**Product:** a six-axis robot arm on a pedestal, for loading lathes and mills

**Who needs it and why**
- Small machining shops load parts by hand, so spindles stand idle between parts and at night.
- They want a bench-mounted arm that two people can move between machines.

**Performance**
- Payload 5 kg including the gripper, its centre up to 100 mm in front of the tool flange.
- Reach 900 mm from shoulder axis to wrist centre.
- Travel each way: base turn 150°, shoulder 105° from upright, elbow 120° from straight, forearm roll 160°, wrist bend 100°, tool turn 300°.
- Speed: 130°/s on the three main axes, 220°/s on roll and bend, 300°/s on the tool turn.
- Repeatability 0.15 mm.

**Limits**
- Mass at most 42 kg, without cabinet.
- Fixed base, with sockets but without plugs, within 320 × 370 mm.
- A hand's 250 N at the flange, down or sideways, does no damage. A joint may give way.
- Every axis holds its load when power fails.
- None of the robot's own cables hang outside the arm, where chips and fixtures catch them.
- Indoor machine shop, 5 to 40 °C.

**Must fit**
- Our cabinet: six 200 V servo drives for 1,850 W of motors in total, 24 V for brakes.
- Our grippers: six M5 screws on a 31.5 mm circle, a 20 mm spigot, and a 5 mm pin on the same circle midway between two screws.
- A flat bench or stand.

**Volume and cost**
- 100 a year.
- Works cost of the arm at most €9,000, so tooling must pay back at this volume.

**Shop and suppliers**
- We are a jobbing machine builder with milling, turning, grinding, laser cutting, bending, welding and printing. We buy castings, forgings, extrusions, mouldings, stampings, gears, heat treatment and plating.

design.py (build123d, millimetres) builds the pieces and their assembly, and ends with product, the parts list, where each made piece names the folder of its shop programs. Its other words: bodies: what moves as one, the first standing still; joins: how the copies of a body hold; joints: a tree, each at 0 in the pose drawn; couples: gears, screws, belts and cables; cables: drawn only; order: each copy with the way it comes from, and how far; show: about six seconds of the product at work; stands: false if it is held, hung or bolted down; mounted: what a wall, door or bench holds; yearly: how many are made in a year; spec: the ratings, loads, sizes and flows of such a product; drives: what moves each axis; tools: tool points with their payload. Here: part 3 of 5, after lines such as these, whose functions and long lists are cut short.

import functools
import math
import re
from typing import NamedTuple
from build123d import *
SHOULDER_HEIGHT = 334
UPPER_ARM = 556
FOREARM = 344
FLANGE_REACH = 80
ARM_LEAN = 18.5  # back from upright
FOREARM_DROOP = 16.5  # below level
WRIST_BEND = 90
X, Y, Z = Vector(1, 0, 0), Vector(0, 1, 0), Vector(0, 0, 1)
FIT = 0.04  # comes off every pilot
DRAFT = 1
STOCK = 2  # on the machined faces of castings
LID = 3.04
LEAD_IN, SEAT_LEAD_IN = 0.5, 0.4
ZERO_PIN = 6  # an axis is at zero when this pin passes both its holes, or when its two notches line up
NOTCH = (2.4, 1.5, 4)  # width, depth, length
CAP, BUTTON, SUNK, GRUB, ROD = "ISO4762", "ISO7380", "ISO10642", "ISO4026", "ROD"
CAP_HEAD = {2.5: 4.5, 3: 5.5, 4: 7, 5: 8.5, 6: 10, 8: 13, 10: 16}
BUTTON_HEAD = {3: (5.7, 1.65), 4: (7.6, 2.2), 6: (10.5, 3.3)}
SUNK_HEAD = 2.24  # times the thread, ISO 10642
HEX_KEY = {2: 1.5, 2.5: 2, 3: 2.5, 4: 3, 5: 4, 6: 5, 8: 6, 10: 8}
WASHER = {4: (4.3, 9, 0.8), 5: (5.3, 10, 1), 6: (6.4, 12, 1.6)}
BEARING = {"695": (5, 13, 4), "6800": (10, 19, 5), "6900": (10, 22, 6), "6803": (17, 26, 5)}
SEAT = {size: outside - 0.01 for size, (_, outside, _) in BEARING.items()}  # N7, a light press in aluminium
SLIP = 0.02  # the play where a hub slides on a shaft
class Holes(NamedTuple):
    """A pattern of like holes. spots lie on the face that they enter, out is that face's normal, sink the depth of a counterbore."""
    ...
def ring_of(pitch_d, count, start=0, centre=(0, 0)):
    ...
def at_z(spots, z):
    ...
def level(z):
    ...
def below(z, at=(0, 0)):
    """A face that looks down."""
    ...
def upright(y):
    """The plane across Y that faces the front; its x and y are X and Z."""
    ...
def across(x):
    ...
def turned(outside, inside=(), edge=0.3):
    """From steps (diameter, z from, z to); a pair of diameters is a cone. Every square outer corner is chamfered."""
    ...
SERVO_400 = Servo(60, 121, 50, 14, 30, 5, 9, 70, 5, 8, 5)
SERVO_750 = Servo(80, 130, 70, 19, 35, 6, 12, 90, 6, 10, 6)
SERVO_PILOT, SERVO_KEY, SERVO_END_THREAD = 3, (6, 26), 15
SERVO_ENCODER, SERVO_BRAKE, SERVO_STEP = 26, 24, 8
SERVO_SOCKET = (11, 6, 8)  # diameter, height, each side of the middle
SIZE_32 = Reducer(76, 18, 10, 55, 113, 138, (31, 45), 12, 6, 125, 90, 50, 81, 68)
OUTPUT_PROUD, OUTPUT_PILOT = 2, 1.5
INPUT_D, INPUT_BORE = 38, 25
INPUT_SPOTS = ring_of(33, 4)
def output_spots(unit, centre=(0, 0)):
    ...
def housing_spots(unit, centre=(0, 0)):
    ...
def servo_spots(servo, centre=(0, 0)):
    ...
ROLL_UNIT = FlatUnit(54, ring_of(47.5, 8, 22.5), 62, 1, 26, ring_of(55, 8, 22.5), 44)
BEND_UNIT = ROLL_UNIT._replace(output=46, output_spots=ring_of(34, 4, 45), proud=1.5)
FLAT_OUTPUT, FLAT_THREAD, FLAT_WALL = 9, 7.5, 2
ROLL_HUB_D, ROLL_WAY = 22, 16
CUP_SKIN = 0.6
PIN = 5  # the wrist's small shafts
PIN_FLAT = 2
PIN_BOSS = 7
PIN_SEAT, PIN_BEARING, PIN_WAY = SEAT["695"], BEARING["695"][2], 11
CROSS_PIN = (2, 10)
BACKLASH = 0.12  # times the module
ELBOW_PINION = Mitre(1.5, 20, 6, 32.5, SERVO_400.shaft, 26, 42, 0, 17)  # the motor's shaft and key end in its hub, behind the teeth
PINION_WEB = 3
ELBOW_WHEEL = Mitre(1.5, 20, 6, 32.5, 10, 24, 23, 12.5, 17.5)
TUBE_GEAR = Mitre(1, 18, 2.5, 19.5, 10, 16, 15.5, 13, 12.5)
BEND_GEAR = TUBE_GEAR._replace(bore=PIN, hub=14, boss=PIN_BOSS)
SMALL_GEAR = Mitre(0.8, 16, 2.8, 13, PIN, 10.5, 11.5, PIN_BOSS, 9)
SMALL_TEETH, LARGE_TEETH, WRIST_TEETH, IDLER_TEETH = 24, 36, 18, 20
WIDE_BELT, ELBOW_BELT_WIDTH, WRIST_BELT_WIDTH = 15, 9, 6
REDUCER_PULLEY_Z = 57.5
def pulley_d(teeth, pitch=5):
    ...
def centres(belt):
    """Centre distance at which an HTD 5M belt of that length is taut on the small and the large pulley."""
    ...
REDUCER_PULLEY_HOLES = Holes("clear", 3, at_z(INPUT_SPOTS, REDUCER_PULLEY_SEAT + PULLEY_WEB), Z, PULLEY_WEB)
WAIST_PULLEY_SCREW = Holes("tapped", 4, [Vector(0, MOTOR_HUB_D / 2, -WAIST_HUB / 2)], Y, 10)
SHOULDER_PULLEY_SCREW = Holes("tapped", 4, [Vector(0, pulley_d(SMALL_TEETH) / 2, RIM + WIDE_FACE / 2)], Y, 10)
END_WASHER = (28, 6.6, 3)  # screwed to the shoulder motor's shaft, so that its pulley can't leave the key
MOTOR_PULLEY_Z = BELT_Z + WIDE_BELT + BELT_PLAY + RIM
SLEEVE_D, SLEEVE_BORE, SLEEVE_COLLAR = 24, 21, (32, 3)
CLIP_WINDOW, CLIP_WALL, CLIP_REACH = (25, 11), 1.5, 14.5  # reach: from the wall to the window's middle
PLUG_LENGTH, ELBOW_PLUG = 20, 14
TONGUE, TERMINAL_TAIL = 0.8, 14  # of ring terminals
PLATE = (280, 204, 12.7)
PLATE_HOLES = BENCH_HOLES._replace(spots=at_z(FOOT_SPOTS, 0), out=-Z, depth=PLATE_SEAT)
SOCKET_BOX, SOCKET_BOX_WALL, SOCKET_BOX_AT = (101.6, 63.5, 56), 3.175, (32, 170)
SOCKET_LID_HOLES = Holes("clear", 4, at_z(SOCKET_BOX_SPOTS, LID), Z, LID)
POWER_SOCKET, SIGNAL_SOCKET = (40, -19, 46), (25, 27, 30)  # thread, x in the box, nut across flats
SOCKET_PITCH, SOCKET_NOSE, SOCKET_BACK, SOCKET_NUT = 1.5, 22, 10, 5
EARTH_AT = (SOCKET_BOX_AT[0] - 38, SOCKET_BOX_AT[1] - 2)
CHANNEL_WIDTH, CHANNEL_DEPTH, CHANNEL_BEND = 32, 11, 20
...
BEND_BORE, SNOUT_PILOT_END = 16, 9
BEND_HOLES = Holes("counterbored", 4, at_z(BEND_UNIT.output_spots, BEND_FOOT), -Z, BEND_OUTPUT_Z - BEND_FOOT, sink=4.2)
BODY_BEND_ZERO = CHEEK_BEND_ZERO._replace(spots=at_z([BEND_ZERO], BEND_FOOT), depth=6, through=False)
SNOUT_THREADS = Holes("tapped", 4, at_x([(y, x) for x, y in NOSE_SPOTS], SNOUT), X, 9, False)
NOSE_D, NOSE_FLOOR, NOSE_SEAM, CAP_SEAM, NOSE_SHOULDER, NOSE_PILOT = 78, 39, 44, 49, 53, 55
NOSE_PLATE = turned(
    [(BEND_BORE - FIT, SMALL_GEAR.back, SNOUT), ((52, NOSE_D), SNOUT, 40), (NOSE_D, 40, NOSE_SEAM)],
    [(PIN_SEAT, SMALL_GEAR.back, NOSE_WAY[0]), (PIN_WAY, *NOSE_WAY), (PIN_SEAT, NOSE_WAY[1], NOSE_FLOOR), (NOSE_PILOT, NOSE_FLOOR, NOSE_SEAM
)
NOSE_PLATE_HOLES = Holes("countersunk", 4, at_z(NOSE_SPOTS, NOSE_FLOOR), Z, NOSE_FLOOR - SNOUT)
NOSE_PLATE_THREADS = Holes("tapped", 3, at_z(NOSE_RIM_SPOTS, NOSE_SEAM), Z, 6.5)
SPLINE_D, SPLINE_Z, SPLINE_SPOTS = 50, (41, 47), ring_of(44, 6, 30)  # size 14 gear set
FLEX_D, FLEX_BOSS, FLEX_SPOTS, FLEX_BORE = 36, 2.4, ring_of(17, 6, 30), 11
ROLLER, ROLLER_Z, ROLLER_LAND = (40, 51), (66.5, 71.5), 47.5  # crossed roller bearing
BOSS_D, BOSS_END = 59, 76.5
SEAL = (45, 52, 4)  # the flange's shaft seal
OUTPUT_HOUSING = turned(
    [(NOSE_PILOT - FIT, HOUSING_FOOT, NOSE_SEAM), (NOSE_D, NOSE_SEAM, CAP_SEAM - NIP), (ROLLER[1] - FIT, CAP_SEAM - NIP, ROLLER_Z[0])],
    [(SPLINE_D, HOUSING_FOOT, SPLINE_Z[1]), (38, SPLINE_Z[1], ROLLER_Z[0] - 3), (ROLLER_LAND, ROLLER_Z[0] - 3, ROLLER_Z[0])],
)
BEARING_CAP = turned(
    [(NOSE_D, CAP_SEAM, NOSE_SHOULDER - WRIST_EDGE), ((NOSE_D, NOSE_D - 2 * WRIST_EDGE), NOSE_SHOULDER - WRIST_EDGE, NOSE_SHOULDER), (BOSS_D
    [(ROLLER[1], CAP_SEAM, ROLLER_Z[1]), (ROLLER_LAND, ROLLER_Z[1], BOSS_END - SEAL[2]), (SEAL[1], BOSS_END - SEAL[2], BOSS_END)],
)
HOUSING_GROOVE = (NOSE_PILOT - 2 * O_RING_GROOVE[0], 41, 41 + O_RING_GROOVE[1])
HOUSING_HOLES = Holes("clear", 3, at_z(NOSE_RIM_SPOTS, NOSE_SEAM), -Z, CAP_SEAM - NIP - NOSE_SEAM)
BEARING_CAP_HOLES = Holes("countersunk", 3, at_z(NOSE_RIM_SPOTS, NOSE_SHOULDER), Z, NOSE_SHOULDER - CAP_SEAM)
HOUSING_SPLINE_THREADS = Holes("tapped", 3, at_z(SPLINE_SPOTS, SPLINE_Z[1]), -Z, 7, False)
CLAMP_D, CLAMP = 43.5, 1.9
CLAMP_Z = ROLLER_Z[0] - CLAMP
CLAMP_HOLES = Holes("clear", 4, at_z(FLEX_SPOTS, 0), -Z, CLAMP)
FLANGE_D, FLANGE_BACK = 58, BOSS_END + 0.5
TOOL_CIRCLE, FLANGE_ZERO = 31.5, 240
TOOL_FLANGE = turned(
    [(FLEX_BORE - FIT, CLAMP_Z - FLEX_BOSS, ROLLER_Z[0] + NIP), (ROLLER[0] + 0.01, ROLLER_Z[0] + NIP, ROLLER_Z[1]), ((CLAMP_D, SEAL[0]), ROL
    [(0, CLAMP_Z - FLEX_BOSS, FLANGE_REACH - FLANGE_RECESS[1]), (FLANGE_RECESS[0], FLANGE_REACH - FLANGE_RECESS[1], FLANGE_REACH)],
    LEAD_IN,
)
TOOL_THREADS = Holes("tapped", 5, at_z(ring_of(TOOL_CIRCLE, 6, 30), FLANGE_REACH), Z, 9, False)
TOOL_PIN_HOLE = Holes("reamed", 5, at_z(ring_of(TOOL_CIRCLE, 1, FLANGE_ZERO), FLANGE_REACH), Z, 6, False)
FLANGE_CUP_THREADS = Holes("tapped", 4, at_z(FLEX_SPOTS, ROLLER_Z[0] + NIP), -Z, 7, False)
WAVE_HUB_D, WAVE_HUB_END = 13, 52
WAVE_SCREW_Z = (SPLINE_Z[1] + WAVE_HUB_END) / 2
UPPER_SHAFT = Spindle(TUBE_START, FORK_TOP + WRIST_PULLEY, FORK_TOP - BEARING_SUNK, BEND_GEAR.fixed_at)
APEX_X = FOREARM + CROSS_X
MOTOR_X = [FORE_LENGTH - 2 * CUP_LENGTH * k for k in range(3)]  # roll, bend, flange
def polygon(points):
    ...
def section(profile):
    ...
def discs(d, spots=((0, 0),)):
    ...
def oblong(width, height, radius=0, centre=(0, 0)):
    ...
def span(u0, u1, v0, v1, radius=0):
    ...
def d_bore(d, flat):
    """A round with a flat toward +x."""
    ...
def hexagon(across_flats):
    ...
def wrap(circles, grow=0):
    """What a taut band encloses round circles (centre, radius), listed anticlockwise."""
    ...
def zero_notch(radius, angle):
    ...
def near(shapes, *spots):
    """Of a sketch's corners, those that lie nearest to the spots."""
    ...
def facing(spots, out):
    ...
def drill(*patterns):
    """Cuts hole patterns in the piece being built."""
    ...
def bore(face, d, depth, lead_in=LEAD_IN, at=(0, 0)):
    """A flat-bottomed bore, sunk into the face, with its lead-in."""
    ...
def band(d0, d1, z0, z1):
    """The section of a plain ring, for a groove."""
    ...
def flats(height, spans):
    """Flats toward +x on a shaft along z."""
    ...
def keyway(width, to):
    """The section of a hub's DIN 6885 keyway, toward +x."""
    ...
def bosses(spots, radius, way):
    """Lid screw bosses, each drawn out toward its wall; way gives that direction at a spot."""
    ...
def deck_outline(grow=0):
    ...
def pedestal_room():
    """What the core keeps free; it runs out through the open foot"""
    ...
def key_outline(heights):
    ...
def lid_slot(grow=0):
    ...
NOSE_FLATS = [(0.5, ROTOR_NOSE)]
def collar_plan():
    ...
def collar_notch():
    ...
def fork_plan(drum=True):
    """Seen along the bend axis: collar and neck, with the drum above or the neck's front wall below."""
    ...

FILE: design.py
def make_fork():
    rear, neck = Plane((COLLAR_BACK - FORK_SPIGOT, 0, 0), z_dir=-X), (CROSS_X, 0)
    with BuildPart() as fork:
        extrude(level(DRUM_Z) * fork_plan(), FORK_TOP - DRUM_Z)
        chamfer(fork.edges().group_by(Axis.Z)[-1], FORK_EDGE)
        extrude(level(FORK_FOOT) * fork_plan(False), DRUM_Z - FORK_FOOT)
        extrude(level(-COLLAR_D / 2) * collar_plan(), FORK_FOOT + COLLAR_D / 2)
        extrude(across(COLLAR_RELIEF) * discs(3 * COLLAR_D).cut(discs(COLLAR_D)), -20, mode=Mode.SUBTRACT)
        extrude(across(COLLAR_BACK) * discs(2 * COLLAR_D).cut(discs(FORK_SPIGOT_D - FIT)), -20, mode=Mode.SUBTRACT)
        split(bisect_by=across(COLLAR_BACK - FORK_SPIGOT), keep=Keep.TOP)
        extrude(across(COLLAR_BACK) * collar_notch(), NOTCH[2], mode=Mode.SUBTRACT)
        bore(rear, SEAT["6900"], BEARING["6900"][2], SEAT_LEAD_IN)
        bore(rear, NECK_BORE - 0.2, CROSS_X - rear.origin.X, 0)
        bore(across(NECK_FRONT), ROD_CAP_BORE, NECK_FRONT - CROSS_X, 0)
        bore(below(FORK_FOOT, neck), NECK_BORE, NECK_BORE_TOP - FORK_FOOT)
        bore(below(NECK_BORE_TOP, neck), HUB_WAY, BEND_GEAR.back - NECK_BORE_TOP, 0)
        bore(below(BEND_GEAR.back, neck), PIN_SEAT, PIN_BEARING, SEAT_LEAD_IN)
        bore(level(FORK_TOP), PIN_SEAT, BEARING_SUNK + PIN_BEARING, SEAT_LEAD_IN, neck)
        bore(below(DRUM_Z), BEND_UNIT.outside, BEND_UNIT_TOP - DRUM_Z, SEAT_LEAD_IN)
        bore(below(BEND_UNIT_TOP), PIN_SEAT, FORK_TOP - BEARING_SUNK - BEND_UNIT_TOP, SEAT_LEAD_IN)
        extrude(level(BEND_GEAR.back) * discs(PIN_WAY, [neck, (0, 0)]), FORK_TOP, mode=Mode.SUBTRACT)
        drill(FORK_HOLES, FORK_UNIT_HOLES, FORK_IDLER_HOLE, FORK_COVER_THREADS, FORK_CHEEK_THREADS, FORK_CAP_THREADS)
    return fork.part


def rod_cap_outline():
    return oblong(*ROD_CAP[:2], 3)


def make_rod_cap():
    with BuildPart() as cap:
        extrude(rod_cap_outline(), ROD_CAP[2])
        extrude(discs(ROD_CAP_BORE - FIT), -ROD_CAP_SPIGOT)
        chamfer(cap.edges().group_by(Axis.Z)[0], ROD_CAP_LEAD_IN)
        bore(below(-ROD_CAP_SPIGOT), PIN_SEAT, ROD_CAP_SPIGOT + ROD_CAP_SEAT, SEAT_LEAD_IN)
        extrude(discs(PIN_WAY), ROD_CAP[2], mode=Mode.SUBTRACT)
        drill(ROD_CAP_HOLES)
    return cap.part


def cheek_plan():
    (x, y), rear, half = IDLER_SPOT, COLLAR_FRONT + 0.5 + CHEEK_CORNER, LOW_CHEEK_HALF - CHEEK_CORNER
    return wrap([((0, 0), LOW_CHEEK_R), ((x, -y), IDLER_COVER_R), ((rear, half), CHEEK_CORNER), ((rear, -half), CHEEK_CORNER), ((x, y), IDLER_COVER_R)])


def make_fork_cheek():
    neck = (CROSS_X, 0)
    with BuildPart() as cheek:
        extrude(level(LOW_CHEEK_Z) * cheek_plan(), FORK_FOOT - LOW_CHEEK_Z)
        chamfer(cheek.edges().group_by(Axis.Z)[0], FORK_EDGE)
        extrude(level(FORK_FOOT) * discs(NECK_BORE - FIT, [neck]), -SMALL_GEAR.back - FORK_FOOT)
        chamfer(cheek.edges().group_by(Axis.Z)[-1], LEAD_IN)
        bore(level(FORK_FOOT), SEAT["6803"], FORK_FOOT - TRUNNION_Z[0])
        bore(level(TRUNNION_Z[0]), BEARING_RELIEF, 0.5, 0)
        bore(level(FORK_FOOT), TRUNNION_TIP_D + 1, FORK_FOOT - LOW_CHEEK_Z, 0)
        bore(level(-SMALL_GEAR.back), PIN_SEAT, PIN_BEARING, SEAT_LEAD_IN, neck)
        bore(below(LOW_CHEEK_Z, neck), PIN_SEAT, BEARING_SUNK + PIN_BEARING, SEAT_LEAD_IN)
        bore(below(LOW_CHEEK_Z, neck), PIN_WAY, -LOW_CHEEK_Z, 0)
        drill(CHEEK_HOLES, CHEEK_THREADS, CHEEK_BEND_ZERO)
    return cheek.part


@functools.cache
def make_eccentric():
    with BuildPart() as eccentric:
        revolve(section(ECCENTRIC))
        drill(ECCENTRIC_HOLE, TOMMY_HOLE)
    return eccentric.part


BELT_ROOM = [((0, 0), BELT_COVER_R), ((CROSS_X, 0), BELT_COVER_R), (IDLER_SPOT, IDLER_COVER_R)]


def belt_cover_plan():
    return wrap([(BELT_COVER_SPOTS[0], BELT_COVER_TIP), *BELT_ROOM])


def belt_cover_pocket():
    with BuildSketch() as pocket:
        add(wrap(BELT_ROOM, -BELT_COVER_WALL))
        add(discs(2 * BELT_COVER_ISLAND, BELT_COVER_SPOTS[1:]), mode=Mode.SUBTRACT)
    return pocket.sketch


@functools.cache
def make_belt_cover():
    with BuildPart() as cover:
        extrude(belt_cover_plan(), BELT_COVER_HEIGHT)
        chamfer(cover.edges().group_by(Axis.Z)[-1], BELT_COVER_EDGE)
        extrude(belt_cover_pocket(), BELT_COVER_HEIGHT - BELT_COVER_WALL, mode=Mode.SUBTRACT)
        drill(BELT_COVER_HOLES)
    return cover.part


def bend_plan():
    with BuildSketch() as plan:
        Circle(BEND_R)
        add(span(0, SNOUT, -SNOUT_HALF, SNOUT_HALF))
        fillet(near(plan.vertices(), (BEND_R - 5, SNOUT_HALF), (BEND_R - 5, -SNOUT_HALF)), SNOUT_ROOT)
        fillet(plan.vertices().group_by(Axis.X)[-1], 1)
    return plan.sketch


TRUNNION = [(TRUNNION_TIP_D, LOW_CHEEK_Z, TRUNNION_Z[0]), (BEARING["6803"][0] - FIT, *TRUNNION_Z), (19.5, TRUNNION_Z[1], BEND_FOOT)]


def make_bend_body():
    with BuildPart() as body:
        extrude(level(BEND_FOOT) * bend_plan(), BEND_TOP - BEND_FOOT)
        for d, z0, z1 in TRUNNION:
            extrude(level(z0) * discs(d), z1 - z0)
        bore(level(BEND_TOP), BEND_UNIT.output, BEND_TOP - BEND_OUTPUT_Z, 0.3)
        bore(level(BEND_TOP), BEND_BORE, BEND_TOP + SMALL_GEAR.back, 0)
        bore(level(-SMALL_GEAR.back), PIN_SEAT, PIN_BEARING, SEAT_LEAD_IN)
        bore(below(LOW_CHEEK_Z), PIN_SEAT, BEARING_SUNK + PIN_BEARING, SEAT_LEAD_IN)
        bore(below(LOW_CHEEK_Z), PIN_WAY, -LOW_CHEEK_Z, 0)
        bore(across(SNOUT), BEND_BORE, SNOUT - SNOUT_PILOT_END)
        bore(across(SNOUT), BEND_BORE - 0.5, SNOUT, 0)
        drill(BEND_HOLES, SNOUT_THREADS, BODY_BEND_ZERO)
    return body.part

def make_nose_plate():
    with BuildPart() as plate:
        revolve(section(NOSE_PLATE))
        drill(NOSE_PLATE_HOLES, NOSE_PLATE_THREADS)
    return plate.part


def make_output_housing():
    with BuildPart() as housing:
        revolve(section(OUTPUT_HOUSING))
        revolve(band(HOUSING_GROOVE[0], NOSE_PILOT, *HOUSING_GROOVE[1:]), mode=Mode.SUBTRACT)
        drill(HOUSING_HOLES, HOUSING_SPLINE_THREADS)
    return housing.part


def flange_notch(d):
    return zero_notch(d / 2, FLANGE_ZERO)


def make_bearing_cap():
    with BuildPart() as cap:
        revolve(section(BEARING_CAP))
        extrude(level(BOSS_END) * flange_notch(BOSS_D), -NOTCH[2], mode=Mode.SUBTRACT)
        drill(BEARING_CAP_HOLES)
    return cap.part


def make_clamp_washer():
    with BuildPart() as washer:
        extrude(discs(CLAMP_D), CLAMP)
        extrude(discs(FLEX_BORE + 0.2), CLAMP, mode=Mode.SUBTRACT)
        drill(CLAMP_HOLES)
    return washer.part


def make_tool_flange():
    with BuildPart() as flange:
        revolve(section(TOOL_FLANGE))
        extrude(level(FLANGE_REACH) * flange_notch(FLANGE_D), -NOTCH[2], mode=Mode.SUBTRACT)
        drill(TOOL_THREADS, TOOL_PIN_HOLE, FLANGE_CUP_THREADS)
    return flange.part


# ================================================================ Bought parts
def ring(outside, inside, z0, z1, mode=Mode.ADD):
    revolve(band(inside, outside, z0, z1), mode=mode)


def roller_race(d, z, size):
    """The section of a row of crossed rollers."""
    return Plane.XZ * polygon([(d / 2 - size, z), (d / 2, z - size), (d / 2 + size, z), (d / 2, z + size)])


def radial_screw(size, radius, z):
    return Holes("tapped", size, [Vector(radius, 0, z)], X, radius)


def servo_sockets(servo):
    """Mouths of the power and the encoder socket, which face -y."""
    _, height, aside = SERVO_SOCKET
    return [Vector(x, SERVO_STEP - height - servo.frame / 2, SERVO_ENCODER + SERVO_BRAKE / 2 - servo.length) for x in (-aside, aside)]


def servo_holes(servo):
    return Holes("clear", servo.bolt, at_z(servo_spots(servo), -servo.flange), -Z, servo.flange)


def servo_end_thread(servo):
    return Holes("tapped", servo.end_screw, [Vector(0, 0, servo.shaft_length)], Z, SERVO_END_THREAD, False)


def servo_rotor_steps(servo):
    """Shaft, magnets and brake disc."""
    rear = SERVO_ENCODER - servo.length
    return [(servo.shaft, rear - 10, servo.shaft_length), (servo.frame / 2, rear + SERVO_BRAKE + 4, -16), (servo.frame / 2, rear + 8, rear + 11)]


@functools.cache
def servo_case(servo):
    """z = 0 is the mounting face, and the shaft points to +z."""
    body, half = servo.length - SERVO_ENCODER, servo.frame / 2
    with BuildPart() as case:
        extrude(oblong(servo.frame, servo.frame, 3), -body)
        extrude(level(-servo.flange) * bosses(servo_spots(servo), servo.bolt + 0.5, lambda x, y: (x, y)), -body, mode=Mode.SUBTRACT)
        extrude(level(-body) * span(-half, half, -half, SERVO_STEP - half), SERVO_BRAKE, mode=Mode.SUBTRACT)
        extrude(level(-body) * discs(servo.frame - 2 * SERVO_STEP - 2), -SERVO_ENCODER)
        extrude(discs(servo.pilot - FIT), SERVO_PILOT)
        for mouth in servo_sockets(servo):
            extrude(Plane(mouth, z_dir=Y) * discs(SERVO_SOCKET[0]), SERVO_SOCKET[1])
        for d, z0, z1 in servo_rotor_steps(servo):
            extrude(level(z0 - 0.05) * discs(d + 0.1), z1 - z0 + 0.1, mode=Mode.SUBTRACT)
        drill(servo_holes(servo))
    return case.part


@functools.cache
def servo_rotor(servo):
    with BuildPart() as rotor:
        for d, z0, z1 in servo_rotor_steps(servo):
            extrude(level(z0) * discs(d), z1 - z0)
        chamfer(rotor.edges().group_by(Axis.Z)[-1], LEAD_IN)
        extrude(level(SERVO_KEY[0]) * span(0, servo.key_to, -servo.key / 2, servo.key / 2), SERVO_KEY[1] - SERVO_KEY[0])
        drill(servo_end_thread(servo))
    return rotor.part


def reducer_holes(unit):
    return Holes("clear", unit.bolt, at_z(housing_spots(unit), unit.flange[1]), Z, unit.flange[1] - unit.flange[0])


def output_threads(unit):
    return Holes("tapped", unit.output_bolt, at_z(output_spots(unit), 0), -Z, unit.output_length - 1.5)


def input_threads(unit):
    return Holes("tapped", 3, at_z(INPUT_SPOTS, unit.input_end), Z, 8)


def cup_rim(unit):
    return unit.length - 4


@functools.cache
def reducer_housing(unit):
    outside = [(unit.spigot - FIT, OUTPUT_PROUD, unit.flange[0]), (unit.outside, *unit.flange), (unit.pilot - FIT, unit.flange[1], unit.length)]
    inside = [(unit.output + 0.1, OUTPUT_PROUD, unit.output_length - 0.5), (unit.cup + 0.1, unit.output_length - 0.5, cup_rim(unit) + 0.5), (INPUT_D + 0.1, cup_rim(unit) + 0.5, unit.length)]
    with BuildPart() as housing:
        revolve(section(turned(outside, inside)))
        revolve(roller_race(unit.output, unit.output_length / 2 + 1, 4.05), mode=Mode.SUBTRACT)
        drill(reducer_holes(unit))
    return housing.part


@functools.cache
def reducer_output(unit):
    """Output flange, rollers and flexible cup."""
    collar, thick = SLEEVE_COLLAR
    with BuildPart() as output:
        ring(unit.output - FIT, SLEEVE_D + 0.2, 0, unit.output_length)
        revolve(roller_race(unit.output, unit.output_length / 2 + 1, 4))
        ring(unit.cup, SLEEVE_D + 0.2, unit.output_length, unit.output_length + 1)
        ring(unit.cup, unit.cup - 2 * CUP_SKIN, unit.output_length, cup_rim(unit))
        bore(Plane.YX, collar, thick, 0)
        drill(output_threads(unit))
    return output.part


@functools.cache
def reducer_input(unit):
    """Wave generator on its hollow shaft."""
    with BuildPart() as generator:
        ring(INPUT_D - FIT, INPUT_BORE, unit.output_length + 1.05, unit.input_end)
        ring(unit.cup - 2 * CUP_SKIN - 0.1, INPUT_BORE, unit.flange[0] + 2, cup_rim(unit) + 0.45)
        drill(input_threads(unit))
    return generator.part


def flat_output_threads(unit):
    return Holes("tapped", 4, at_z(unit.output_spots, 0), -Z, FLAT_THREAD + 0.5)


def flat_housing_threads(unit):
    return Holes("tapped", 3, at_z(unit.housing_spots, unit.length), Z, FLAT_THREAD)


def flat_housing(unit, input_d, recess=0):
    """recess is the diameter of a bearing that stands a little way into its back."""
    rim = unit.length - FLAT_WALL
    with BuildPart() as housing:
        revolve(section(turned([(unit.outside - FIT, unit.proud, unit.length)], [(unit.output + 0.1, unit.proud, FLAT_OUTPUT + 0.5), (unit.cup + 0.1, FLAT_OUTPUT + 0.5, rim), (input_d + 0.1, rim, unit.length)])))
        revolve(roller_race(unit.output, FLAT_OUTPUT / 2 + 1, 1.05), mode=Mode.SUBTRACT)
        if recess:
            bore(level(unit.length), recess + FIT, BEARING_SUNK, 0)
        drill(flat_housing_threads(unit))
    return housing.part


def flat_output(unit, way, seat, depth):
    with BuildPart() as output:
        ring(unit.output - FIT, way, 0, FLAT_OUTPUT)
        revolve(roller_race(unit.output, FLAT_OUTPUT / 2 + 1, 1))
        ring(unit.cup, unit.cup - 2 * CUP_SKIN, FLAT_OUTPUT, unit.length - FLAT_WALL - 0.5)
        bore(Plane.YX, seat, depth, SEAT_LEAD_IN)
        drill(flat_output_threads(unit))
    return output.part


def wave_disc(unit, way, gap=0.05):
    """Adds the oval disc with its thin bearing to the part being built."""
    rim = unit.length - FLAT_WALL - gap
    ring(unit.cup - 2 * CUP_SKIN - 0.1, way, rim - 6, rim)


ROLL_WAVE_GAP = 0.5  # the generator is locked on the roll shaft, and runs clear of the unit at both ends
ROLL_WAVE_SCREW_Z = 6  # on the roll shaft's flat, where a key reaches it through the grease hole
ROLL_WAVE_SCREW = radial_screw(3, ROLL_HUB_D / 2, ROLL_UNIT.length + ROLL_SEAT - ROLL_WAVE_SCREW_Z)


def roll_generator():
    end = ROLL_UNIT.length + ROLL_SEAT - NOSE_FLATS[0][0]
    with BuildPart() as generator:
        wave_disc(ROLL_UNIT, ROLL_SHAFT_BORE, ROLL_WAVE_GAP)
        ring(ROLL_HUB_D, ROLL_SHAFT_BORE, FLAT_OUTPUT + ROLL_WAVE_GAP, end)
        extrude(level(end) * d_bore(ROTOR_NOSE_D + 0.02, NOSE_FLAT + 0.02), NOSE_FLATS[0][0] - ROTOR_NOSE, mode=Mode.SUBTRACT)
        drill(ROLL_WAVE_SCREW)
    return generator.part


def bend_generator():
    """Its shaft runs in one ball bearing in the output flange, and in one in the fork's roof."""
    boss, end = UPPER_SHAFT.flat_from - BEND_OUTPUT_Z, UPPER_SHAFT.end - BEND_OUTPUT_Z
    with BuildPart() as generator:
        wave_disc(BEND_UNIT, 0)
        ring(PIN_BOSS, 0, PIN_BEARING, boss - PIN_BEARING)
        ring(PIN, 0, 0, end)
        flats(PIN_FLAT, [(boss, end)])
    return generator.part


def pin_socket():
    return d_bore(PIN + SLIP, PIN_FLAT + SLIP / 2)


SPLINE_HOLES = Holes("clear", 3, at_z(SPLINE_SPOTS, SPLINE_Z[0]), -Z, SPLINE_Z[1] - SPLINE_Z[0])
FLEX_HOLES = Holes("clear", 4, at_z(FLEX_SPOTS, CLAMP_Z - FLEX_BOSS), -Z, FLEX_BOSS)
WAVE_SCREW = radial_screw(3, WAVE_HUB_D / 2, WAVE_SCREW_Z)


def circular_spline():
    with BuildPart() as spline:
        ring(SPLINE_D - FIT, FLEX_D + 0.1, *SPLINE_Z)
        drill(SPLINE_HOLES)
    return spline.part


def flexspline():
    floor = CLAMP_Z - FLEX_BOSS
    with BuildPart() as cup:
        ring(FLEX_D, FLEX_D - 2 * CUP_SKIN, SPLINE_Z[0], floor + CUP_SKIN)
        ring(FLEX_D, FLEX_BORE, floor, floor + CUP_SKIN)
        ring(FLEX_D - 11, FLEX_BORE, floor, CLAMP_Z)
        drill(FLEX_HOLES)
    return cup.part


def flange_generator():
    with BuildPart() as generator:
        ring(PIN_BOSS, 0, NOSE_FLOOR, SPLINE_Z[0])
        ring(FLEX_D - 2 * CUP_SKIN - 0.1, 0, *SPLINE_Z)
        ring(WAVE_HUB_D, 0, SPLINE_Z[1], WAVE_HUB_END)
        extrude(pin_socket(), WAVE_HUB_END, mode=Mode.SUBTRACT)
        drill(WAVE_SCREW)
    return generator.part


def roller_ring(outer):
    middle = sum(ROLLER) / 2
    with BuildPart() as part:
        ring(*((ROLLER[1], middle + 0.1) if outer else (middle, ROLLER[0])), *ROLLER_Z)
        revolve(roller_race(middle, sum(ROLLER_Z) / 2, 1.25 if outer else 1.2), mode=Mode.SUBTRACT if outer else Mode.ADD)
    return part.part


def lug(z0, z1, half=LUG_HALF):
    """Where the leads leave, through the cup's notch that faces the lid."""
    extrude(level(z0) * span(BRAKE_D / 2 - 1, LUG_R, -half, half), z1 - z0)


@functools.cache
def stator():
    with BuildPart() as winding:
        ring(STATOR_D - 0.06, STATOR_BORE, *STATOR_Z)
        lug(STATOR_Z[0], STATOR_Z[0] + STATOR_LUG)
    return winding.part


@functools.cache
def magnets():
    with BuildPart() as rotor:
        ring(STATOR_BORE - 1, ROTOR_SEAT_D + 0.04, *STATOR_Z)
    return rotor.part


BRAKE_HOLES = Holes("clear", 2.5, at_z(BRAKE_SPOTS, ENCODER_Z), -Z, ENCODER_LENGTH + BRAKE_LENGTH)


@functools.cache
def brake_body():
    with BuildPart() as brake:
        ring(BRAKE_D, 22.5, BRAKE_Z, BRAKE_Z + BRAKE_LENGTH)
        lug(BRAKE_Z, BRAKE_Z + BRAKE_LUG, LUG_HALF / 2)
        revolve(band(0, DISC_D + 1, DISC_Z[0] - 0.1, DISC_Z[1] + 0.1), mode=Mode.SUBTRACT)
        drill(BRAKE_HOLES)
    return brake.part


@functools.cache
def encoder_head():
    with BuildPart() as head:
        ring(ENCODER_D, DISC_D + 1, ENCODER_Z, BRAKE_Z)
        lug(ENCODER_Z, BRAKE_Z)
        drill(BRAKE_HOLES)
    return head.part


@functools.cache
def tail_disc(z0, z1):
    """A brake disc or an encoder ring, on the rotor shaft's flat."""
    with BuildPart() as disc:
        ring(DISC_D, 0, z0, z1)
        extrude(level(z0) * d_bore(ROTOR_JOURNAL + 0.04, TAIL_FLAT + 0.03), z1 - z0, mode=Mode.SUBTRACT)
    return disc.part


def mitre_teeth(gear):
    """Teeth and hub. The apex is the origin, and a tooth lies toward +x."""
    cone, back_teeth, pressure = gear.module * gear.teeth / math.sqrt(2), gear.teeth * math.sqrt(2), math.radians(20)
    involute = lambda angle: math.tan(angle) - angle
    half_tooth = lambda r: math.sqrt(2) * ((math.pi / 2 - BACKLASH) / back_teeth + involute(pressure) - involute(math.acos(min(1, cone * math.cos(pressure) / r))))
    on_back_cone = lambda r, scale=1: (scale * r / math.sqrt(2), scale * (2 * cone - r) / math.sqrt(2))
    flank = [cone + gear.module * step for step in (-1.25, -0.5, 0, 0.5, 1)]
    tooth = [(r, -1) for r in flank] + [(r, 1) for r in flank[::-1]]
    outline = [(r / (2 * cone - r), 2 * math.pi * k / gear.teeth + side * half_tooth(r)) for k in range(gear.teeth) for r, side in tooth]
    toe = 1 - gear.face / cone
    blank = [on_back_cone(flank[0], toe), on_back_cone(flank[-1] + 0.05, toe), on_back_cone(flank[-1] + 0.05), on_back_cone(flank[0])]
    front, heel = blank[0][1], blank[-1][1]
    with BuildPart() as mitre:
        loft([level(z) * polygon([(z * r * math.cos(turn), z * r * math.sin(turn)) for r, turn in outline]) for z in (blank[1][1] - 0.1, heel + 0.1)], ruled=True)
        revolve(Plane.XZ * polygon([(0, front), *blank, (0, heel)]), mode=Mode.INTERSECT)
        ring(3 * gear.tip, gear.tip, 0, gear.back, Mode.SUBTRACT)
        ring(gear.hub, 0, heel - 0.2, gear.back - 0.5 * bool(gear.boss))
        if gear.boss:
            ring(gear.boss, 0, heel, gear.back)
    return mitre.part


def elbow_pinion():
    """Keyed, and drawn onto the shaft's end by a screw."""
    gear, servo = ELBOW_PINION, SERVO_400
    with BuildPart() as pinion:
        add(mitre_teeth(gear))
        bore(level(gear.back), gear.bore + SLIP, gear.back - gear.fixed_at)
        extrude(level(gear.back) * keyway(servo.key, servo.key_to), gear.fixed_at + 2 - gear.back, mode=Mode.SUBTRACT)
        drill(PINION_HOLE)
    return pinion.part


def elbow_wheel():
    with BuildPart() as wheel:
        add(mitre_teeth(ELBOW_WHEEL))
        extrude(discs(ELBOW_WHEEL.bore), ELBOW_WHEEL.back, mode=Mode.SUBTRACT)
        extrude(keyway(KEY[0], KEY_TOP), ELBOW_WHEEL.back, mode=Mode.SUBTRACT)
    return wheel.part


def tube_gear():
    with BuildPart() as gear:
        add(mitre_teeth(TUBE_GEAR))
        extrude(d_bore(TUBE_GEAR.bore + SLIP, TUBE_FLAT + SLIP / 2), TUBE_GEAR.back, mode=Mode.SUBTRACT)
        drill(TUBE_GEAR_SCREW)
    return gear.part


@functools.cache
def pinned_gear(sizes):
    with BuildPart() as gear:
        add(mitre_teeth(sizes))
        extrude(discs(sizes.bore + SLIP), sizes.back, mode=Mode.SUBTRACT)
        drill(Holes("reamed", CROSS_PIN[0], [Vector(sizes.hub / 2, 0, sizes.fixed_at)], X, sizes.hub))
    return gear.part


PINION_HOLE = Holes("counterbored", SERVO_400.end_screw, [Vector(0, 0, 0)], -Z, ELBOW_PINION.fixed_at, sink=ELBOW_PINION.fixed_at - PINION_WEB)
TUBE_GEAR_SCREW = radial_screw(3, TUBE_GEAR.hub / 2, TUBE_GEAR.fixed_at)
WRIST_PULLEY_SCREW = radial_screw(3, pulley_d(WRIST_TEETH, 3) / 2, PULLEY_MIDDLE)


def small_teeth(teeth):
    """Adds an HTD 3M wheel with its inner flange to the part being built."""
    d = pulley_d(teeth, 3)
    ring(d, 0, PULLEY_FLANGE[1], WRIST_PULLEY)
    extrude(discs(1.8, ring_of(d - 0.6, teeth)), WRIST_PULLEY, mode=Mode.SUBTRACT)
    ring(d + 2 * FLANGE_RISE, 0, *PULLEY_FLANGE)


@functools.cache
def wrist_pulley():
    with BuildPart() as pulley:
        small_teeth(WRIST_TEETH)
        ring(PIN_BOSS, 0, -BEARING_SUNK, PULLEY_FLANGE[0])
        extrude(pin_socket(), WRIST_PULLEY, both=True, mode=Mode.SUBTRACT)
        drill(WRIST_PULLEY_SCREW)
    return pulley.part


@functools.cache
def idler_wheel():
    d, height = IDLER_HUB
    with BuildPart() as wheel:
        small_teeth(IDLER_TEETH)
        ring(pulley_d(IDLER_TEETH, 3) + 2 * FLANGE_RISE, 0, WRIST_PULLEY, IDLER_TOP)
        extrude(discs(d + 0.1), IDLER_TOP, mode=Mode.SUBTRACT)
        bore(level(IDLER_TOP), d + 2, IDLER_TOP - height + 0.3, 0)
        revolve(roller_race(d, height / 2, 0.75), mode=Mode.SUBTRACT)
    return wheel.part


@functools.cache
def idler_hub():
    """The inner ring of the idler's bearing, with the balls."""
    d, height = IDLER_HUB
    with BuildPart() as hub:
        ring(d, IDLER_BORE, 0, height)
        revolve(roller_race(d, height / 2, 0.7))
    return hub.part


def belt(wheels, width, back):
    with BuildPart() as strap:
        extrude(wrap(wheels, back), width, Z)
        extrude(wrap(wheels), width, Z, mode=Mode.SUBTRACT)
    return strap.part


def main_belt(length, width):
    return belt([((0, 0), pulley_d(LARGE_TEETH) / 2), ((centres(length), 0), pulley_d(SMALL_TEETH) / 2)], width, 1.7)


@functools.cache
def wrist_belt():
    radius = pulley_d(WRIST_TEETH, 3) / 2
    return belt([((0, 0), radius), ((CROSS_X, 0), radius), (IDLER_AT, pulley_d(IDLER_TEETH, 3) / 2)], WRIST_BELT_WIDTH, 1.2)


def panel_socket(thread):
    """z = 0 is the wall's inner face; the plug's coupling ring screws on beyond the nut."""
    face = SOCKET_BOX_WALL + SOCKET_NOSE
    with BuildPart() as socket:
        ring(thread, 0, 0, face)
        ring(thread + 6, 0, -2, 0)
        ring(thread - 6, 0, -SOCKET_BACK, 0)
        bore(level(face), thread - 4, 12)
    return socket.part


def loom_grip():
    height = CHANNEL_DEPTH - LOOM_COVER_SINK
    with BuildPart() as grip:
        Box(CHANNEL_WIDTH, GRIP_LENGTH, height)
        for d, lane in LOOM.values():
            extrude(Plane.XZ * discs(d, [(lane, 0)]), GRIP_LENGTH, both=True, mode=Mode.SUBTRACT)
    return grip.part


@functools.cache
def dowel(d, length):
    with BuildPart() as pin:
        ring(d, 0, 0, length)
        chamfer(pin.edges().filter_by(GeomType.CIRCLE), d / 10)
    return pin.part


def diamond_pin():
    """Its head, from z = 0, bears on two lands that face along x."""
    d, length = DOWEL
    flanks = [(d / 2, -DIAMOND_LAND / 2), (d / 2, DIAMOND_LAND / 2), (0, DIAMOND_WAIST / 2)]
    with BuildSketch() as relief:
        Circle(d)
        add(discs(d - FIT) & polygon(flanks + [(-x, -y) for x, y in flanks]), mode=Mode.SUBTRACT)
    with BuildPart() as pin:
        add(dowel(d, length))
        extrude(relief.sketch, length - ROLL_DOWELS.depth, mode=Mode.SUBTRACT)
    return pin.part


@functools.cache
def parallel_key():
    with BuildPart() as key:
        extrude(across(KEY_FLOOR) * key_outline([0]), KEY[0])
    return key.part


def nut(size, flats_across, height):
    with BuildPart() as part:
        extrude(hexagon(flats_across), height)
        extrude(discs(size), height, mode=Mode.SUBTRACT)
    return part.part


def deck_seal(y0, y1):
    """Fills that length of the gap between the deck and the pedestal's walls and cover."""
    with BuildSketch() as gap:
        add(span(-FOOT_HALF, FOOT_HALF, y0, y1))
        add(deck_outline(), mode=Mode.SUBTRACT)
    with BuildPart() as seal:
        add(pedestal_room())
        extrude(level(DECK_SEAL_Z) * gap.sketch, DECK_SEAL, mode=Mode.INTERSECT)
    return seal.part


def zero_plug():
    """Closes the deck's zero hole; it is pulled out for the pin."""
    with BuildPart() as plug:
        extrude(discs(ZERO_PIN), -8)
        extrude(discs(ZERO_PIN + 4), 1.5)
    return plug.part


def stop_pad():
    with BuildPart() as pad:
        extrude(oblong(*STOP_PAD[:2], 2), STOP_PAD[2])
    return pad.part


def lid_plug():
    with BuildPart() as plug:
        extrude(lid_slot(), LID)
        extrude(level(LID) * lid_slot(0.8), 0.8)
        extrude(lid_slot(0.5), -1, taper=30)
    return plug.part


@functools.cache
def cable_clamp():
    """Sticks to a wall with z = 0; the cables run along y."""
    length, width = CLIP_WINDOW
    with BuildPart() as clamp:
        extrude(oblong(length, 12, 2), CLIP_WALL)
        extrude(oblong(8, 8), CLIP_REACH - width / 2)
        extrude(Plane.XZ * oblong(length + 2 * CLIP_WALL, width + 2 * CLIP_WALL, 3, (0, CLIP_REACH)), 4, both=True)
        extrude(Plane.XZ * oblong(length, width, 1.5, (0, CLIP_REACH)), 4, both=True, mode=Mode.SUBTRACT)
    return clamp.part


def ring_terminal(size, barrel):
    with BuildPart() as terminal:
        extrude(discs(2 * size), TONGUE)
        extrude(span(-10, 0, -size / 2, size / 2), TONGUE)
        extrude(span(-TERMINAL_TAIL, -7, -size / 2, size / 2), barrel)
        extrude(discs(size + 0.3), TONGUE, mode=Mode.SUBTRACT)
    return terminal.part


@functools.cache
def harness_plug(width):
    """Plug and socket as mated, where they lie in a cable clamp."""
    thick = CLIP_WINDOW[1]
    with BuildPart() as plug:
        extrude(Plane.XZ * oblong(width, thick, 1.5, (0, CLIP_REACH)), PLUG_LENGTH / 4, both=True)
        extrude(Plane.XZ * oblong(width - 1, thick - 1, 1, (0, CLIP_REACH)), PLUG_LENGTH / 2, both=True)
    return plug.part


def shaft_seal():
    shaft, outside, width = SEAL
    with BuildPart() as seal:
        ring(outside + 0.2, outside - 2, 0, width)
        ring(outside, shaft + 1, width - 1, width)
        revolve(Plane.XZ * polygon([(shaft / 2 + 0.5, width), (shaft / 2 - 0.15, 1.2), (shaft / 2 + 1.2, 0.8), (shaft / 2 + 1.5, width)]))
    return seal.part


@functools.cache
def tube(outside, inside, length):
    with BuildPart() as part:
        ring(outside, inside, 0, length)
    return part.part


def o_ring(inside):
    with BuildPart() as seal:
        Torus((inside + O_RING_CORD) / 2, O_RING_CORD / 2)
    return seal.part


def inner_ring(size):
    d, outside, width = BEARING[size]
    return tube(d + 0.32 * (outside - d), d, width)


@functools.cache
def outer_ring(size):
    """With its balls and seals."""
    d, outside, width = BEARING[size]
    with BuildPart() as part:
        ring(outside, d + 0.68 * (outside - d), 0, width)
        ring(outside, d + 0.32 * (outside - d) + 0.04, 0.3, width - 0.3)
    return part.part


@functools.cache
def screw(standard, size, length):
    with BuildPart() as part:
        extrude(discs(size), -length)
        chamfer(part.edges().group_by(Axis.Z)[0], 0.12 * size)
        top, key = 0, HEX_KEY[size] * 0.8
        if standard == CAP:
            top, key = size, HEX_KEY[size]
            extrude(discs(CAP_HEAD[size]), top)
            chamfer(part.edges().group_by(Axis.Z)[-1], 0.1 * size)
        elif standard == BUTTON:
            head, top = BUTTON_HEAD[size]
            with BuildSketch(Plane.XZ):
                with BuildLine():
                    Polyline((0.22 * head, top), (0, top), (0, 0), (head / 2, 0), (head / 2, 0.15 * top))
                    RadiusArc((head / 2, 0.15 * top), (0.22 * head, top), -head / 2)
                make_face()
            revolve()
        elif standard == SUNK:
            Cone(size / 2, SUNK_HEAD * size / 2, (SUNK_HEAD - 1) * size / 2, align=(Align.CENTER, Align.CENTER, Align.MAX))
        else:
            key = size / 2
        if standard != ROD:
            extrude(level(top) * hexagon(key), -0.45 * size, mode=Mode.SUBTRACT)
    return part.part


# ================================================================ Where everything stands
def frame(origin, x_dir, z_dir):
    return Plane(origin, x_dir, z_dir).location


FLIP = Rot(180, 0, 0)
BASE = Location()
ON_DECK = Pos(0, 0, DECK_TOP)
ON_STAND = Pos(*STAND_CENTRE, DECK_TOP)
WAIST = Pos(0, 0, WAIST_Z)
WAIST_PLATE = Pos(*WAIST_MOTOR, WAIST_MOTOR_Z - WAIST_MOTOR_PLATE)
WAIST_SERVO = Pos(*WAIST_MOTOR, WAIST_MOTOR_Z) * FLIP
WAIST_DRIVER = Pos(*WAIST_MOTOR, WAIST_Z + MOTOR_PULLEY_Z) * FLIP
ON_TONGUE = Pos(*SOCKET_BOX_AT, PLATE[2])
BOX_LID = ON_TONGUE * Pos(0, 0, SOCKET_BOX[2])
SOCKETS = [ON_TONGUE * frame((x, SOCKET_BOX[1] / 2 - SOCKET_BOX_WALL, SOCKET_BOX[2] / 2), Z, Y) for _, x, _ in (POWER_SOCKET, SIGNAL_SOCKET)]
EARTH = Pos(*EARTH_AT, PLATE[2]) * Rot(0, 0, 90)
UNDER_PLATE = Pos(*LOOM_COVER_AT, LOOM_COVER_SINK - LOOM_COVER[2])
UNDER_DECK = ON_DECK * Pos(0, BUFFER_Y, -DECK[2])
SHOULDER = upright(SHOULDER_Y).location * Pos(0, SHOULDER_HEIGHT)
SHOULDER_SERVO = upright(SHOULDER_MOTOR_Y).location * Pos(*SHOULDER_MOTOR)
SHOULDER_DRIVER = upright(SHOULDER_Y - MOTOR_PULLEY_Z).location * Pos(*SHOULDER_MOTOR) * FLIP
ON_FRONT = upright(FRONT).location
ON_HATCH = upright(HATCH_SEAT + LID).location * Pos(*HATCH_AT)
ON_BOARD = ON_HATCH * Pos(0, 0, STANDOFF)
ON_STEP = Pos(0, STOP_Y, STOP_Z)

ARM = frame((0, 0, SHOULDER_HEIGHT), Z, Y) * Rot(0, 0, -ARM_LEAN)
SHOULDER_OUTPUT = ARM * Pos(0, 0, SHOULDER_Y) * FLIP
ARM_LID = ARM * Pos(0, 0, ARM_RIM)
ELBOW = ARM * Pos(UPPER_ARM, 0, ELBOW_Y)
GUARD = ARM * Pos(UPPER_ARM, 0, ELBOW_SCREW_SEAT)
POST = ARM * Pos(*POST_AT, 0)
ELBOW_DRIVEN = ARM * Pos(UPPER_ARM, 0, ELBOW_PULLEY_Z)
MITRE = ARM * Pos(MITRE_X, 0, MITRE_Z)
ELBOW_SERVO = MITRE * frame((BOX_MOTOR, 0, 0), -Z, X)
PINION = MITRE * frame((0, 0, 0), -Z, -X)
CROSS = MITRE * Rot(0, 0, 180 / ELBOW_WHEEL.teeth)
CROSS_DRIVER = CROSS * Pos(0, 0, CROSS_END) * FLIP

FORE = frame((ARM * Pos(UPPER_ARM, 0, 0)).position, X, -Y) * Rot(0, 0, -FOREARM_DROOP)
ELBOW_OUTPUT = FORE * Pos(0, 0, -ELBOW_Y) * FLIP
FORE_LID = FORE * Pos(0, 0, FORE_RIM)
MOTORS = [FORE * frame((x, 0, ROLL_Z), Z, X) for x in MOTOR_X]  # their +x faces the lid
CUPS = [motor * Pos(0, 0, z) for motor in MOTORS for z in (0, -CUP_LENGTH)]
CARTRIDGE = MOTORS[0]
LOCATING_PINS = [CARTRIDGE * Pos(x, y, ROLL_DOWELS.depth - DOWEL[1]) for x, y in DOWEL_SPOTS]
WRIST_EARTH = CUPS[-1] * frame(CUP_EARTH.spots[0], -Y, X)
ROLL = CARTRIDGE * Pos(0, 0, ROLL_SEAT + ROLL_UNIT.length) * FLIP
NESTED = FORE * frame((APEX_X, 0, ROLL_Z), Z, -X)

WRIST = FORE * frame((FOREARM, 0, ROLL_Z), X, Y)
BEND_DRIVE = WRIST * Pos(0, 0, BEND_OUTPUT_Z)
BEND = WRIST * Rot(0, 0, -WRIST_BEND)
BEND_OUTPUT = BEND * Pos(0, 0, BEND_OUTPUT_Z)
NOSE = BEND * frame((0, 0, 0), Y, X) * Rot(0, 0, 90)
INPUT = NOSE * Rot(0, 0, 90)
UPPER_APEX = WRIST * Pos(CROSS_X, 0, 0)
WRIST_SHAFTS = [apex * FLIP * Rot(0, 0, 180 / SMALL_GEAR.teeth) for apex in (UPPER_APEX, BEND)]  # in the cheek, on the bend axis
WRIST_PULLEYS = [UPPER_APEX * Pos(0, 0, FORK_TOP), *[shaft * Pos(0, 0, -LOW_CHEEK_Z) for shaft in WRIST_SHAFTS], WRIST * Pos(0, 0, FORK_TOP)]
SMALL_GEARS = [NESTED * FLIP, *WRIST_SHAFTS, INPUT]
CROSS_PINS = [apex * frame((-CROSS_PIN[1] / 2, 0, gear.fixed_at), Y, X) for apex, gear in [*[(apex, SMALL_GEAR) for apex in SMALL_GEARS], (UPPER_APEX, BEND_GEAR)]]
ON_NECK = WRIST * frame((NECK_FRONT, 0, 0), Y, X)
BELT_COVERS = [WRIST * Pos(0, 0, FORK_TOP), WRIST * Pos(0, 0, LOW_CHEEK_Z) * FLIP]
IDLERS = [cover * Pos(*IDLER_AT, 0) for cover in BELT_COVERS]


def belt_place(place, z, toward):
    return place * frame((0, 0, z), (*toward, 0), Z)


def pad_place(side):
    crown, end = [Vector(side * x, STOP_Y, z) for x, z in (STOP_CROWN, STOP_END)]
    return frame((crown + end) / 2, end - crown, (end - crown).cross(side * Y))


def on_wall(place, parting, inward, depth):
    """On a drafted wall, that far along the draw from a spot of the parting; the draw is the place's -z."""
    lean = math.radians(DRAFT)
    draw = -Z * math.cos(lean) + inward * math.sin(lean)
    return place * frame(Vector(parting) + draw * (depth / math.cos(lean)), draw, inward * math.cos(lean) + Z * math.sin(lean))


def in_pedestal(side, y, z):
    inward = (-X).rotate(Axis.Z, -math.degrees(SIDE_LEAN))
    return on_wall(upright(FRONT - STOCK).location, (side * (pedestal_half(z) - WALL / math.cos(SIDE_LEAN)), z), Vector(side * inward.X, inward.Y), y - FRONT + STOCK)


RISER_Y, RISER_CLAMPS_Z = -82, (145, 200, 261)
PLUGS_Y, PLUGS_Z = -43, (84, 112.5)  # elbow, wrist
ARM_LANE_Z, ARM_CLAMPS_X, FORE_CLAMP_X = 81, (150, 280, 380, 485), 23
LOOP_CLAMP, SIDE_CLAMP, *PLUG_CLAMPS = [in_pedestal(*spot) * Rot(0, 0, 90) for spot in [(-1, 35, 178), (1, 15, 110), *[(1, PLUGS_Y, z) for z in PLUGS_Z]]]
RISER_CLAMPS = [in_pedestal(1, RISER_Y, z) for z in RISER_CLAMPS_Z]
ARM_CLAMPS = [on_wall(ARM, (x, ARM_WALL - ARM_R, ARM_RIM + STOCK), Y, ARM_RIM + STOCK - ARM_LANE_Z) for x in ARM_CLAMPS_X]
FORE_CLAMPS = [
    on_wall(FORE, (FORE_CLAMP_X, side * (forearm_half(FORE_CLAMP_X) - ARM_WALL / math.cos(FORE_LEAN)), FORE_RIM + STOCK), (-side * Y).rotate(Axis.Z, -side * math.degrees(FORE_LEAN)), FORE_RIM + STOCK - ROLL_Z)
    for side in (-1, 1)
]

CABLE_CLAMPS = [LOOP_CLAMP, SIDE_CLAMP, *PLUG_CLAMPS, *RISER_CLAMPS, *ARM_CLAMPS, *FORE_CLAMPS]


def seats(place, holes):
    """Where the screws of a hole pattern bear."""
    return [place * seat * Pos(0, 0, -holes.sink) for seat in facing(holes.spots, holes.out)]


def under_heads(places, size):
    return [place * Pos(0, 0, WASHER[size][2]) for place in places]


class Screws(NamedTuple):
    standard: str
    size: float
    length: float
    seats: list


def set_screws(places, hole, tip, length):
    """Their tips bear at that distance from the axis."""
    spot = hole.spots[0] + hole.out * (tip + length - hole.spots[0].dot(hole.out))
    return Screws(GRUB, hole.size, length, [place * facing([spot], hole.out)[0] for place in places])


STAND_WASHERS = [WAIST_PLATE * Pos(x, y, WAIST_MOTOR_PLATE) for x, y in WAIST_SLOTS]
HANGER_WASHERS = [SHOULDER_SERVO * Pos(x, y, SHOULDER_MOTOR_PLATE) for x, y in HANGER_SLOTS]
BOX_WASHERS = [ARM * Pos(MITRE_X + x, y, BOX_SLOT_SEAT) * FLIP for x, y in BOX_SPOTS]
SCREWS = {  # all but the earth screws go in with medium thread locker
    "Foot screw": Screws(CAP, 10, 20, seats(BASE, FOOT_OUTPUT_HOLES)),
    "Base screw": Screws(CAP, 8, 16, seats(BASE, PLATE_HOLES)),
    "Earth screw": Screws(CAP, 4, 8, [EARTH * Pos(0, 0, TONGUE)]),
    "Socket box screw": Screws(CAP, 4, 70, seats(BOX_LID, SOCKET_LID_HOLES)),
    "Loom cover screw": Screws(SUNK, 3, 8, seats(UNDER_PLATE, LOOM_COVER_HOLES)),
    "Buffer screw": Screws(CAP, 8, 25, seats(ON_DECK, DECK_BUFFER_HOLES)),
    "Waist reducer screw": Screws(CAP, 6, 25, seats(WAIST, reducer_holes(SIZE_32))),
    "Waist pulley screw": Screws(CAP, 3, 10, seats(WAIST * Pos(0, 0, REDUCER_PULLEY_Z), REDUCER_PULLEY_HOLES)),
    "Deck screw": Screws(CAP, 8, 30, seats(ON_DECK, DECK_HOLES)),
    "Stand screw": Screws(CAP, 6, 25, seats(ON_DECK, DECK_STAND_HOLES)),
    "Waist tension screw": Screws(CAP, 6, 20, under_heads(STAND_WASHERS, 6)),
    "Waist motor screw": Screws(CAP, 5, 16, seats(WAIST_SERVO, servo_holes(SERVO_400))),
    "Waist set screw": set_screws([WAIST_DRIVER], WAIST_PULLEY_SCREW, SERVO_400.shaft / 2, 8),
    "Shoulder reducer screw": Screws(CAP, 6, 25, seats(SHOULDER, reducer_holes(SIZE_32)._replace(spots=at_z(housing_spots(SIZE_32), SIZE_32.flange[0]), out=-Z))),
    "Shoulder pulley screw": Screws(CAP, 3, 10, seats(SHOULDER * Pos(0, 0, REDUCER_PULLEY_Z), REDUCER_PULLEY_HOLES)),
    "Shoulder tension screw": Screws(CAP, 5, 20, under_heads(HANGER_WASHERS, 5)),
    "Shoulder motor screw": Screws(CAP, 6, 20, seats(SHOULDER_SERVO, servo_holes(SERVO_750))),
    "Shoulder set screw": set_screws([SHOULDER_DRIVER], SHOULDER_PULLEY_SCREW, SERVO_750.shaft / 2, 6),
    "Shoulder end screw": Screws(CAP, SERVO_750.end_screw, 16, [SHOULDER_SERVO * Pos(0, 0, SERVO_750.shaft_length + END_WASHER[2])]),
    "Stop screw": Screws(CAP, 6, 30, seats(ON_STEP, STOP_HOLES)),
    "Board screw": Screws(BUTTON, 3, 6, [ON_BOARD * Pos(x, y, BOARD[2]) for x, y in BOARD_SPOTS]),
    "Hatch screw": Screws(BUTTON, 4, 8, seats(ON_HATCH, HATCH_HOLES)),
    "Cover screw": Screws(SUNK, 4, 12, seats(ON_FRONT, COVER_HOLES)),
    "Arm screw": Screws(CAP, 10, 40, seats(ARM, ARM_OUTPUT_HOLES)),
    "Elbow reducer screw": Screws(CAP, 5, 30, seats(ARM, ARM_ELBOW_HOLES)),
    "Elbow pulley screw": Screws(CAP, 3, 10, seats(ELBOW_DRIVEN, ELBOW_PULLEY_HOLES)),
    "Elbow motor screw": Screws(CAP, 5, 16, seats(ELBOW_SERVO, servo_holes(SERVO_400))),
    "Elbow tension screw": Screws(BUTTON, 6, 20, under_heads(BOX_WASHERS, 6)),
    "Mitre cap screw": Screws(SUNK, 3, 10, seats(MITRE, BOX_CAP_HOLES)),
    "Mitre grease plug": Screws(GRUB, 5, 6, seats(MITRE, BOX_GREASE)),
    "Pinion screw": Screws(CAP, SERVO_400.end_screw, 12, seats(PINION, PINION_HOLE)),
    "Cross set screw": set_screws([CROSS_DRIVER], CROSS_PULLEY_SCREW, KEY_TOP, 10),
    "Elbow stop screw": Screws(CAP, 10, 30, seats(ARM, ARM_POST_HOLE)),
    "Guard screw": Screws(SUNK, 3, 16, seats(GUARD, GUARD_HOLES)),
    "Elbow cap screw": Screws(SUNK, 3, 10, seats(ARM_LID, LID_CAP_HOLES)),
    "Arm lid screw": Screws(SUNK, 4, 12, seats(ARM_LID, ARM_LID_HOLES)),
    "Forearm screw": Screws(CAP, 8, 30, seats(FORE, FORE_OUTPUT_HOLES)),
    "Forearm lid screw": Screws(SUNK, 3, 10, seats(FORE_LID, FORE_LID_HOLES)),
    "Cartridge screw": Screws(CAP, 5, 30, seats(CARTRIDGE, ROLL_HOUSING_HOLES)),
    "Roll reducer screw": Screws(CAP, 3, 12, seats(CARTRIDGE, ROLL_UNIT_HOLES)),
    "Roll set screw": set_screws([ROLL], ROLL_WAVE_SCREW, NOSE_FLAT, 4),
    "Roll grease plug": Screws(GRUB, 5, 6, seats(CARTRIDGE, ROLL_GREASE)),
    "Cup plug": Screws(GRUB, 2.5, 4, seats(CUPS[0], CUP_BRAKE_THREADS)),  # the first cup carries no brake, and its threads would let the roll gear's grease into the motor
    "Tie rod": Screws(ROD, 4, TIE_ROD, [CARTRIDGE * Pos(x, y, TIE_ENGAGED - TIE_ROD) * FLIP for x, y in TIE_SPOTS]),
    "Brake screw": Screws(CAP, 2.5, 25, [seat for motor in MOTORS for seat in seats(motor, BRAKE_HOLES)]),
    "Wrist earth screw": Screws(BUTTON, 3, 6, [WRIST_EARTH * Pos(0, 0, TONGUE)]),
    "Tube set screw": set_screws(MOTORS[1:2], ROTOR_SCREW, TUBE_FLAT, 3),
    "Rod set screw": set_screws(MOTORS[2:], ROTOR_SCREW, PIN_FLAT, 6),
    "Tube gear set screw": set_screws([NESTED], TUBE_GEAR_SCREW, TUBE_FLAT, 3),
    "Pulley set screw": set_screws(WRIST_PULLEYS, WRIST_PULLEY_SCREW, PIN_FLAT, 5),
    "Generator set screw": set_screws([INPUT], WAVE_SCREW, PIN_FLAT, 4),
    "Fork screw": Screws(BUTTON, 4, 12, seats(WRIST, FORK_HOLES)),
    "Bend reducer screw": Screws(SUNK, 3, 10, seats(WRIST, FORK_UNIT_HOLES)),
    "Rod cap screw": Screws(SUNK, 3, 10, seats(ON_NECK, ROD_CAP_HOLES)),
    "Idler screw": Screws(SUNK, 3, 16, [seat for idler in IDLERS for seat in seats(idler, ECCENTRIC_HOLE)]),
    "Cheek screw": Screws(CAP, 4, 12, seats(WRIST, CHEEK_HOLES)),
    "Belt cover screw": Screws(SUNK, 3, 14, [seat for cover in BELT_COVERS for seat in seats(cover, BELT_COVER_HOLES)]),
    "Bend body screw": Screws(CAP, 4, 30, seats(BEND, BEND_HOLES)),
    "Nose screw": Screws(SUNK, 4, 12, seats(NOSE, NOSE_PLATE_HOLES)),
    "Housing screw": Screws(SUNK, 3, 14, seats(NOSE, BEARING_CAP_HOLES)),
    "Spline screw": Screws(BUTTON, 3, 12, seats(NOSE, SPLINE_HOLES)),
    "Flexspline screw": Screws(CAP, 4, 10, seats(NOSE, FLEX_HOLES)),
}

# Ball bearings: place, the copy that holds the outer ring, the copy that holds the inner ring
ROTOR_SHAFTS = ["Roll shaft-1", "Bend shaft-1", "Flange shaft-1"]
